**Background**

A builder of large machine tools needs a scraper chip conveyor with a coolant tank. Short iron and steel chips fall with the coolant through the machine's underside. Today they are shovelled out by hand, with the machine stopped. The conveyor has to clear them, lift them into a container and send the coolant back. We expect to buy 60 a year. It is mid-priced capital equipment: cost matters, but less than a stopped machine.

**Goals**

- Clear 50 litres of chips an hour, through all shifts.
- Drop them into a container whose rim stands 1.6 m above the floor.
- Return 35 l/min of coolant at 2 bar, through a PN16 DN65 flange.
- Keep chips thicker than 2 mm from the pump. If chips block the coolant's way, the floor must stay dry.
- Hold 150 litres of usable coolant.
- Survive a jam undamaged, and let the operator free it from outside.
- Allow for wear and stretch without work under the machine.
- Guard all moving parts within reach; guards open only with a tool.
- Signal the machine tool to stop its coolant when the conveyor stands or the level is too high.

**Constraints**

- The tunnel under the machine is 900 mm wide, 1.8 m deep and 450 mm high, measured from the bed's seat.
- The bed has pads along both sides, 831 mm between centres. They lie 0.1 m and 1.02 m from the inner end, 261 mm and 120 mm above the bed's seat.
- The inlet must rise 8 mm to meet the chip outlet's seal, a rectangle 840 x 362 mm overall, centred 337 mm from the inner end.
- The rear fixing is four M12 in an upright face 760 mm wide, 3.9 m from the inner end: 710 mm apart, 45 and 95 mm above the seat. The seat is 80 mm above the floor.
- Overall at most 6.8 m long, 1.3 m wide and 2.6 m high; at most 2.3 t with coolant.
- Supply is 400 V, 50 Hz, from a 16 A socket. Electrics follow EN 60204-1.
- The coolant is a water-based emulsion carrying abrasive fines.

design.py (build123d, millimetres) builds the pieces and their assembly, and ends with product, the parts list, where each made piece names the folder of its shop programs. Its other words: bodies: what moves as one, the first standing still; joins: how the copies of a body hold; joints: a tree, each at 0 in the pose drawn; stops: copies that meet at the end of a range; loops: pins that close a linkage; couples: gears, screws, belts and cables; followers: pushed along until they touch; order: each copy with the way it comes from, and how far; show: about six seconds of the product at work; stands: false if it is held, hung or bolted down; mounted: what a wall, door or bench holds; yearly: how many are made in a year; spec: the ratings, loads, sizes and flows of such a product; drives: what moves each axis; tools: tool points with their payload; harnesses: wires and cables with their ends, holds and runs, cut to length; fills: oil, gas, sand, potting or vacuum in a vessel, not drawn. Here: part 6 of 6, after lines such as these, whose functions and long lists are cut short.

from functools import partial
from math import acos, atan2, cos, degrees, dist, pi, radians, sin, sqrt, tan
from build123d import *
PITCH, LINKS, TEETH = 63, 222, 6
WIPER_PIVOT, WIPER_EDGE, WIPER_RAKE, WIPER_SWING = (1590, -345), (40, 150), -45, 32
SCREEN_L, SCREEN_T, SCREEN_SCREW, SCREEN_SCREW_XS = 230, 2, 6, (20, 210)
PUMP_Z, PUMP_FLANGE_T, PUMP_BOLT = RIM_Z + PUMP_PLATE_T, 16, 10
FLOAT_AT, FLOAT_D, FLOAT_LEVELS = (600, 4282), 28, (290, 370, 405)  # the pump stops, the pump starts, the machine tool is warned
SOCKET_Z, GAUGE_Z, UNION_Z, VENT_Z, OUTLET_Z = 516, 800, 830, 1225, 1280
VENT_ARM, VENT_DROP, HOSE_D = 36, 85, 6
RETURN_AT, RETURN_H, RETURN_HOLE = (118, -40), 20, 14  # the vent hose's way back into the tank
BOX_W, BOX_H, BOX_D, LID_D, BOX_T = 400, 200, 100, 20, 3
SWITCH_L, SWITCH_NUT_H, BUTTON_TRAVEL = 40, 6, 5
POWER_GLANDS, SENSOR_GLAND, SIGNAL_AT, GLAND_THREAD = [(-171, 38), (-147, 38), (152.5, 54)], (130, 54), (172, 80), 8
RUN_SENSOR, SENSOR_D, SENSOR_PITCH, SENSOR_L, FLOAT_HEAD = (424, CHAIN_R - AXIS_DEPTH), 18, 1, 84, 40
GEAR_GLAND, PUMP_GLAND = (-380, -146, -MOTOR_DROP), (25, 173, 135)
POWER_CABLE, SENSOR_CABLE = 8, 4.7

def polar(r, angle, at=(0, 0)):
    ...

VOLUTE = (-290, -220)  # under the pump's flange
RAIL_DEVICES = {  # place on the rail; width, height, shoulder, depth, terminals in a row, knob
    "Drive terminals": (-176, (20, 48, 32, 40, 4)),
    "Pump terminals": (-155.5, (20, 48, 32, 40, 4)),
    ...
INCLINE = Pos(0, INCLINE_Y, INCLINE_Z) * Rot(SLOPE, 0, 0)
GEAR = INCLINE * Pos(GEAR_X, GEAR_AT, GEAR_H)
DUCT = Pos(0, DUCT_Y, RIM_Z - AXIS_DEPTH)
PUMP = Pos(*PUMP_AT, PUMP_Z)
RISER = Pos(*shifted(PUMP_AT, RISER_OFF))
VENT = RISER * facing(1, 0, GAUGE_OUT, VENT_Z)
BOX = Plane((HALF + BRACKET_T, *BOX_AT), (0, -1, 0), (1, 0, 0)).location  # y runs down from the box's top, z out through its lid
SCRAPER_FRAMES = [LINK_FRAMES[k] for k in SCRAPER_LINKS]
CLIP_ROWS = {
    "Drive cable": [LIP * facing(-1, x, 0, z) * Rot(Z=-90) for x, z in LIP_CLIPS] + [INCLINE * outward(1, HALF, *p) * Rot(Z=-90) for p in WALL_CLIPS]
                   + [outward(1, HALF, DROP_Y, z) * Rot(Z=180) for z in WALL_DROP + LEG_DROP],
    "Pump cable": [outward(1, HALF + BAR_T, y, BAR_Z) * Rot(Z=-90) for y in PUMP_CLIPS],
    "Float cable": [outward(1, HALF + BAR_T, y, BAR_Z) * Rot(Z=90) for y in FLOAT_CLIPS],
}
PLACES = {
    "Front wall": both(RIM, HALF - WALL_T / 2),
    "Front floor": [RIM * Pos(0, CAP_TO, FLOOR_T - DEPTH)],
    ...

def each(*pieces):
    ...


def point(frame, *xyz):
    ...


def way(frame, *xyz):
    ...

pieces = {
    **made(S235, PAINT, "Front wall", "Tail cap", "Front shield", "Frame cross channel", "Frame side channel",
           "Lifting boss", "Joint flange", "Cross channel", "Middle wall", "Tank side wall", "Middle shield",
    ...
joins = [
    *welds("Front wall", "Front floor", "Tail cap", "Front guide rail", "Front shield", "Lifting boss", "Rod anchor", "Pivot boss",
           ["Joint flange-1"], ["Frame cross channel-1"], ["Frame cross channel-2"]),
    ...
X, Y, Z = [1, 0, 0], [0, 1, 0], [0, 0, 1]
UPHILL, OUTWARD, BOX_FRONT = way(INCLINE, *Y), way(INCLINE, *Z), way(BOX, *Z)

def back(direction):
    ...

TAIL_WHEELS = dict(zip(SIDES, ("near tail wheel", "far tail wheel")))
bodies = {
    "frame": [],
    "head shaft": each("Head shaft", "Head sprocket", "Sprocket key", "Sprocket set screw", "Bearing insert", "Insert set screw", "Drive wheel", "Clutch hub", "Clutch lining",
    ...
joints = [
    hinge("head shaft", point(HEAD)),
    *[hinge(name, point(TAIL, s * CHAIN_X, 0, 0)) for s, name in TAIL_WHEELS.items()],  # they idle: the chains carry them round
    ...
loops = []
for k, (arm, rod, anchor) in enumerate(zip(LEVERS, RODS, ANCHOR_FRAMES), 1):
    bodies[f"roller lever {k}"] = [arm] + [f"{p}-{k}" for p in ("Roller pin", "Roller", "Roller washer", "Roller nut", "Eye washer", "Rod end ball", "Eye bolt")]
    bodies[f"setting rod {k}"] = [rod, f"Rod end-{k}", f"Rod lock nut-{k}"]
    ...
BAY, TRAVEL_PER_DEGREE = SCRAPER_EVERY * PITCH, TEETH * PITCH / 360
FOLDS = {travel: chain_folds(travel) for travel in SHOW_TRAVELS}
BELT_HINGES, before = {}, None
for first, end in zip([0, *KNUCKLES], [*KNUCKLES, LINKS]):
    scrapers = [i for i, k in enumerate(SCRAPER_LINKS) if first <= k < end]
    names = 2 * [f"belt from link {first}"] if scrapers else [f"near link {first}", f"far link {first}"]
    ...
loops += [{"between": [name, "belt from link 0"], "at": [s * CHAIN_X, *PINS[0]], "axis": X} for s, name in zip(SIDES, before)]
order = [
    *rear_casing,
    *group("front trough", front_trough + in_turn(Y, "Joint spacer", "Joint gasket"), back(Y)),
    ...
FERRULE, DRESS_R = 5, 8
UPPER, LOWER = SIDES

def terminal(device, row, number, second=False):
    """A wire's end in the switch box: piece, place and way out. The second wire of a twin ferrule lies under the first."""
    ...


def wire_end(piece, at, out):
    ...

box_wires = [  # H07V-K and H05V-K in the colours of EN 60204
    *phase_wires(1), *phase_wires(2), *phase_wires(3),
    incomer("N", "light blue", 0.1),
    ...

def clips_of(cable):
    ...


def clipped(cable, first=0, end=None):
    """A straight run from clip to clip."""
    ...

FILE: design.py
def lead(name, unit, at, out, kind, d, cores, gland, device, route):
    """A cable from a unit through its gland to the last terminals of a device in the switch box."""
    row, (x, z) = {"Sensor gland-1": (UPPER, SENSOR_GLAND), **{copy: (LOWER, p) for copy, p in zip(each("Power gland"), POWER_GLANDS)}}[gland]
    width, _, _, _, poles = RAIL_DEVICES[device][1]
    end, grip = terminal(device, row, poles - (len(cores) - 1) / 2), Vector(x, BOX_H / 2 + row * (BOX_H / 2 + 8), z)
    return {
        "name": name,
        "after": "Earth nut-2",
        "ends": {"unit": {"on": unit, "by": "lead", "at": at, "out": out}, "box": {**wire_end(*end), "pitch": width / poles}},
        "holds": {"gland": {"by": gland, "at": point(BOX, *grip), "along": way(BOX, *Y)}, **(clips_of(name) if name in CLIP_ROWS else {})},
        "runs": [["unit", *route, "gland", round((grip - end[1]).length - FERRULE + 0.5, 1), "box"]],
        "cables": [{"kind": kind, "d": d, "from": "unit", "to": "box", "cores": [[net, str(k), str(k), colour, amps] for k, (net, colour, amps) in enumerate(cores, 1)]}],
    }


def motor_cores(motor, amps):
    return [(f"U{motor}", "brown", amps), (f"V{motor}", "black", amps), (f"W{motor}", "grey", amps), ("PE", "green-yellow", 0)]


def spare_turn(frame, centre, radius, start, end):
    """One clockwise turn of spare cable, from one height to another."""
    return [point(frame, *polar(radius, -45 * k, centre), start + (end - start) * k / 8) for k in range(1, 8)]


# Fitted for work, the cables are clipped to the outside of the casing, and none crosses the belt
harnesses = [
    *box_wires,
    lead("Float cable", "Float switch-1", [*FLOAT_AT, PUMP_Z + FLOAT_HEAD], Z, "5x1 grey cable", POWER_CABLE,
         [("ON", "brown", 0.2), ("LEVEL", "black", 0.2), ("WET", "blue", 0.2), ("SIGNAL", "white", 0.1), ("SIGNAL OUT", "grey", 0.1)], "Power gland-3", "Float terminals",
         [440, [580, 4330, 580], [470, 4430, 470], *clipped("Float cable"), 290, [440, 5030, 460]]),
    lead("Run sensor cable", "Run sensor-1", point(PLACES["Run sensor"][0], 0, 0, SENSOR_L), X, "3x0.34 grey cable", SENSOR_CABLE,
         [("SENSOR+", "brown", 0.1), ("SENSOR-", "blue", 0.1), ("PULSE", "black", 0.1)], "Sensor gland-1", "Run monitor", [285, [510, 5160, 970]]),
    lead("Drive cable", "Gearmotor-1", point(GEAR, *GEAR_GLAND), back(UPHILL), "4x1.5 grey cable", POWER_CABLE, motor_cores(1, 1.6), "Power gland-1", "Drive terminals",
         [450, *spare_turn(INCLINE, (40, 1415), 50, 75, 5)[:6], *clipped("Drive cable", 0, 2), 182, point(INCLINE, 400, 1450, 19), *clipped("Drive cable", 2, 4),
          275, *clipped("Drive cable", 4), 270, [415, 5400, 450]]),
    lead("Pump cable", "Pump-1", point(PUMP, *PUMP_GLAND), Y, "4x1.5 grey cable", POWER_CABLE, motor_cores(2, 6), "Power gland-2", "Pump terminals",
         [330, *clipped("Pump cable"), 205]),
    {"name": "Vent hose", "after": "Vent valve-1",
     "ends": {"vent": {"on": "Vent valve-1", "by": "fitting", "at": point(VENT, 0, VENT_DROP, VENT_ARM), "out": back(Z)},
              "tank": {"on": "Hose fitting-1", "by": "fitting", "at": point(PUMP, *RETURN_AT, PUMP_FLANGE_T + RETURN_H), "out": Z}},
     "runs": [["vent", 618, "tank"]], "cables": [{"kind": "white PU hose 6x4", "d": HOSE_D, "from": "vent", "to": "tank"}]},
]

BELT_SPEED = 20  # mm a second
SLIP_TORQUE = 400  # N m at the head shaft

product = {
    "name": "Scraper chip conveyor with coolant tank",
    "yearly": 60,
    "pieces": pieces,
    "bodies": bodies,
    "joins": joins,
    "joints": joints,
    "loops": loops,
    "stops": [{"joint": "wiper", "at": at, "between": ["Wiper arm-1", "Wiper rod-2"]} for at in (0, WIPER_SWING)],
    "couples": [{"follows": "gearmotor shaft", "drive": "head shaft", "between": ["Drive pinion-1", "Drive wheel-1"], "belt": "Drive chain-1"},
                {"follows": "belt", "drive": "head shaft", "ratio": TRAVEL_PER_DEGREE, "between": ["Inner link-1", "Head sprocket-1"]}],
    "followers": [{"joint": "wiper", "between": ["Wiper blade-1", each("Scraper")[-1]], "toward": -1}],
    "drives": [
        # Motor and gearing could give 1480 N m; the clutch passes no more than its slip torque. The two runs balance, so there is no brake.
        {"joint": "head shaft", "by": each("Gearmotor", "Gearmotor shaft"), "rated": SLIP_TORQUE, "peak": SLIP_TORQUE, "speed": round(BELT_SPEED * 360 / TEETH / PITCH, 1), "brake": False},
        {"joint": "pump rotor", "by": each("Pump", "Pump rotor"), "rated": 9.9, "peak": 25, "speed": 2900 * 6, "brake": False},
    ],
    "tools": [{"on": "Scraper-21", "at": point(SCRAPER_FRAMES[20]), "payload_kg": 25}],  # all the wet chips of the incline on one scraper
    "harnesses": harnesses,
    # The coolant is an emulsion. It stands at the level where the pump starts, in both troughs, the bend and the tank
    "fills": [{"in": "Middle floor-1", "of": "water", "litres": 425}, {"in": "Tank shell-1", "of": "water", "litres": 80}],
    "order": order,
    "show": [{"move": {"main switch": 90, "valve": 90}, "seconds": 0.8}, {"move": {"start button": BUTTON_TRAVEL}, "seconds": 0.2}, {"move": {"start button": 0}, "seconds": 0.2}]
            + [{"move": {**dict.fromkeys(["head shaft", *TAIL_WHEELS.values()], travel / TRAVEL_PER_DEGREE), "pump rotor": 12 * travel,
                         **{name: folds[k] for name, k in BELT_HINGES.items()}},
                "seconds": 0.13, "steady": True} for travel, folds in FOLDS.items()],
    "stands": False,  # the trough lies in the machine tool's bed
    "mounted": each("Foot plate", "Levelling screw"),  # the foot is bolted, and the screws stand on the floor. The two pairs of rollers rest on pads of the bed, each at its own height
    "spec": {
        "size": [6100, 1150, 2320],
        "grams": 2000000,
        "volts": 400,
        "watts": 3550,  # at the two motors' shafts
        "mates": [["Outlet flange-1", "PN16 flange 65"], ["Tank socket-2", "G1 port"], ["Gauge socket-1", "G1/4 port"]],
        "loads": [{"joint": "head shaft", "newton_metres": SLIP_TORQUE}, {"in": "Riser pipe-1", "bar": 2.5}],
        "flows": [{"of": "water", "bar": 2.5, "in": point(RISER, 0, 0, SOCKET_Z), "out": point(RISER, 0, 0, OUTLET_Z - 15), "open": {"valve": 90}, "shut": {"valve": 0}, "bore": 40},
                  {"of": "water", "bar": 0, "in": point(DUCT, SCREEN_L / 2, 0, 0), "out": point(PUMP, 0, 0, VOLUTE[0] + 5), "bore": 25}],  # screen, duct, open tank, pump
    },
}
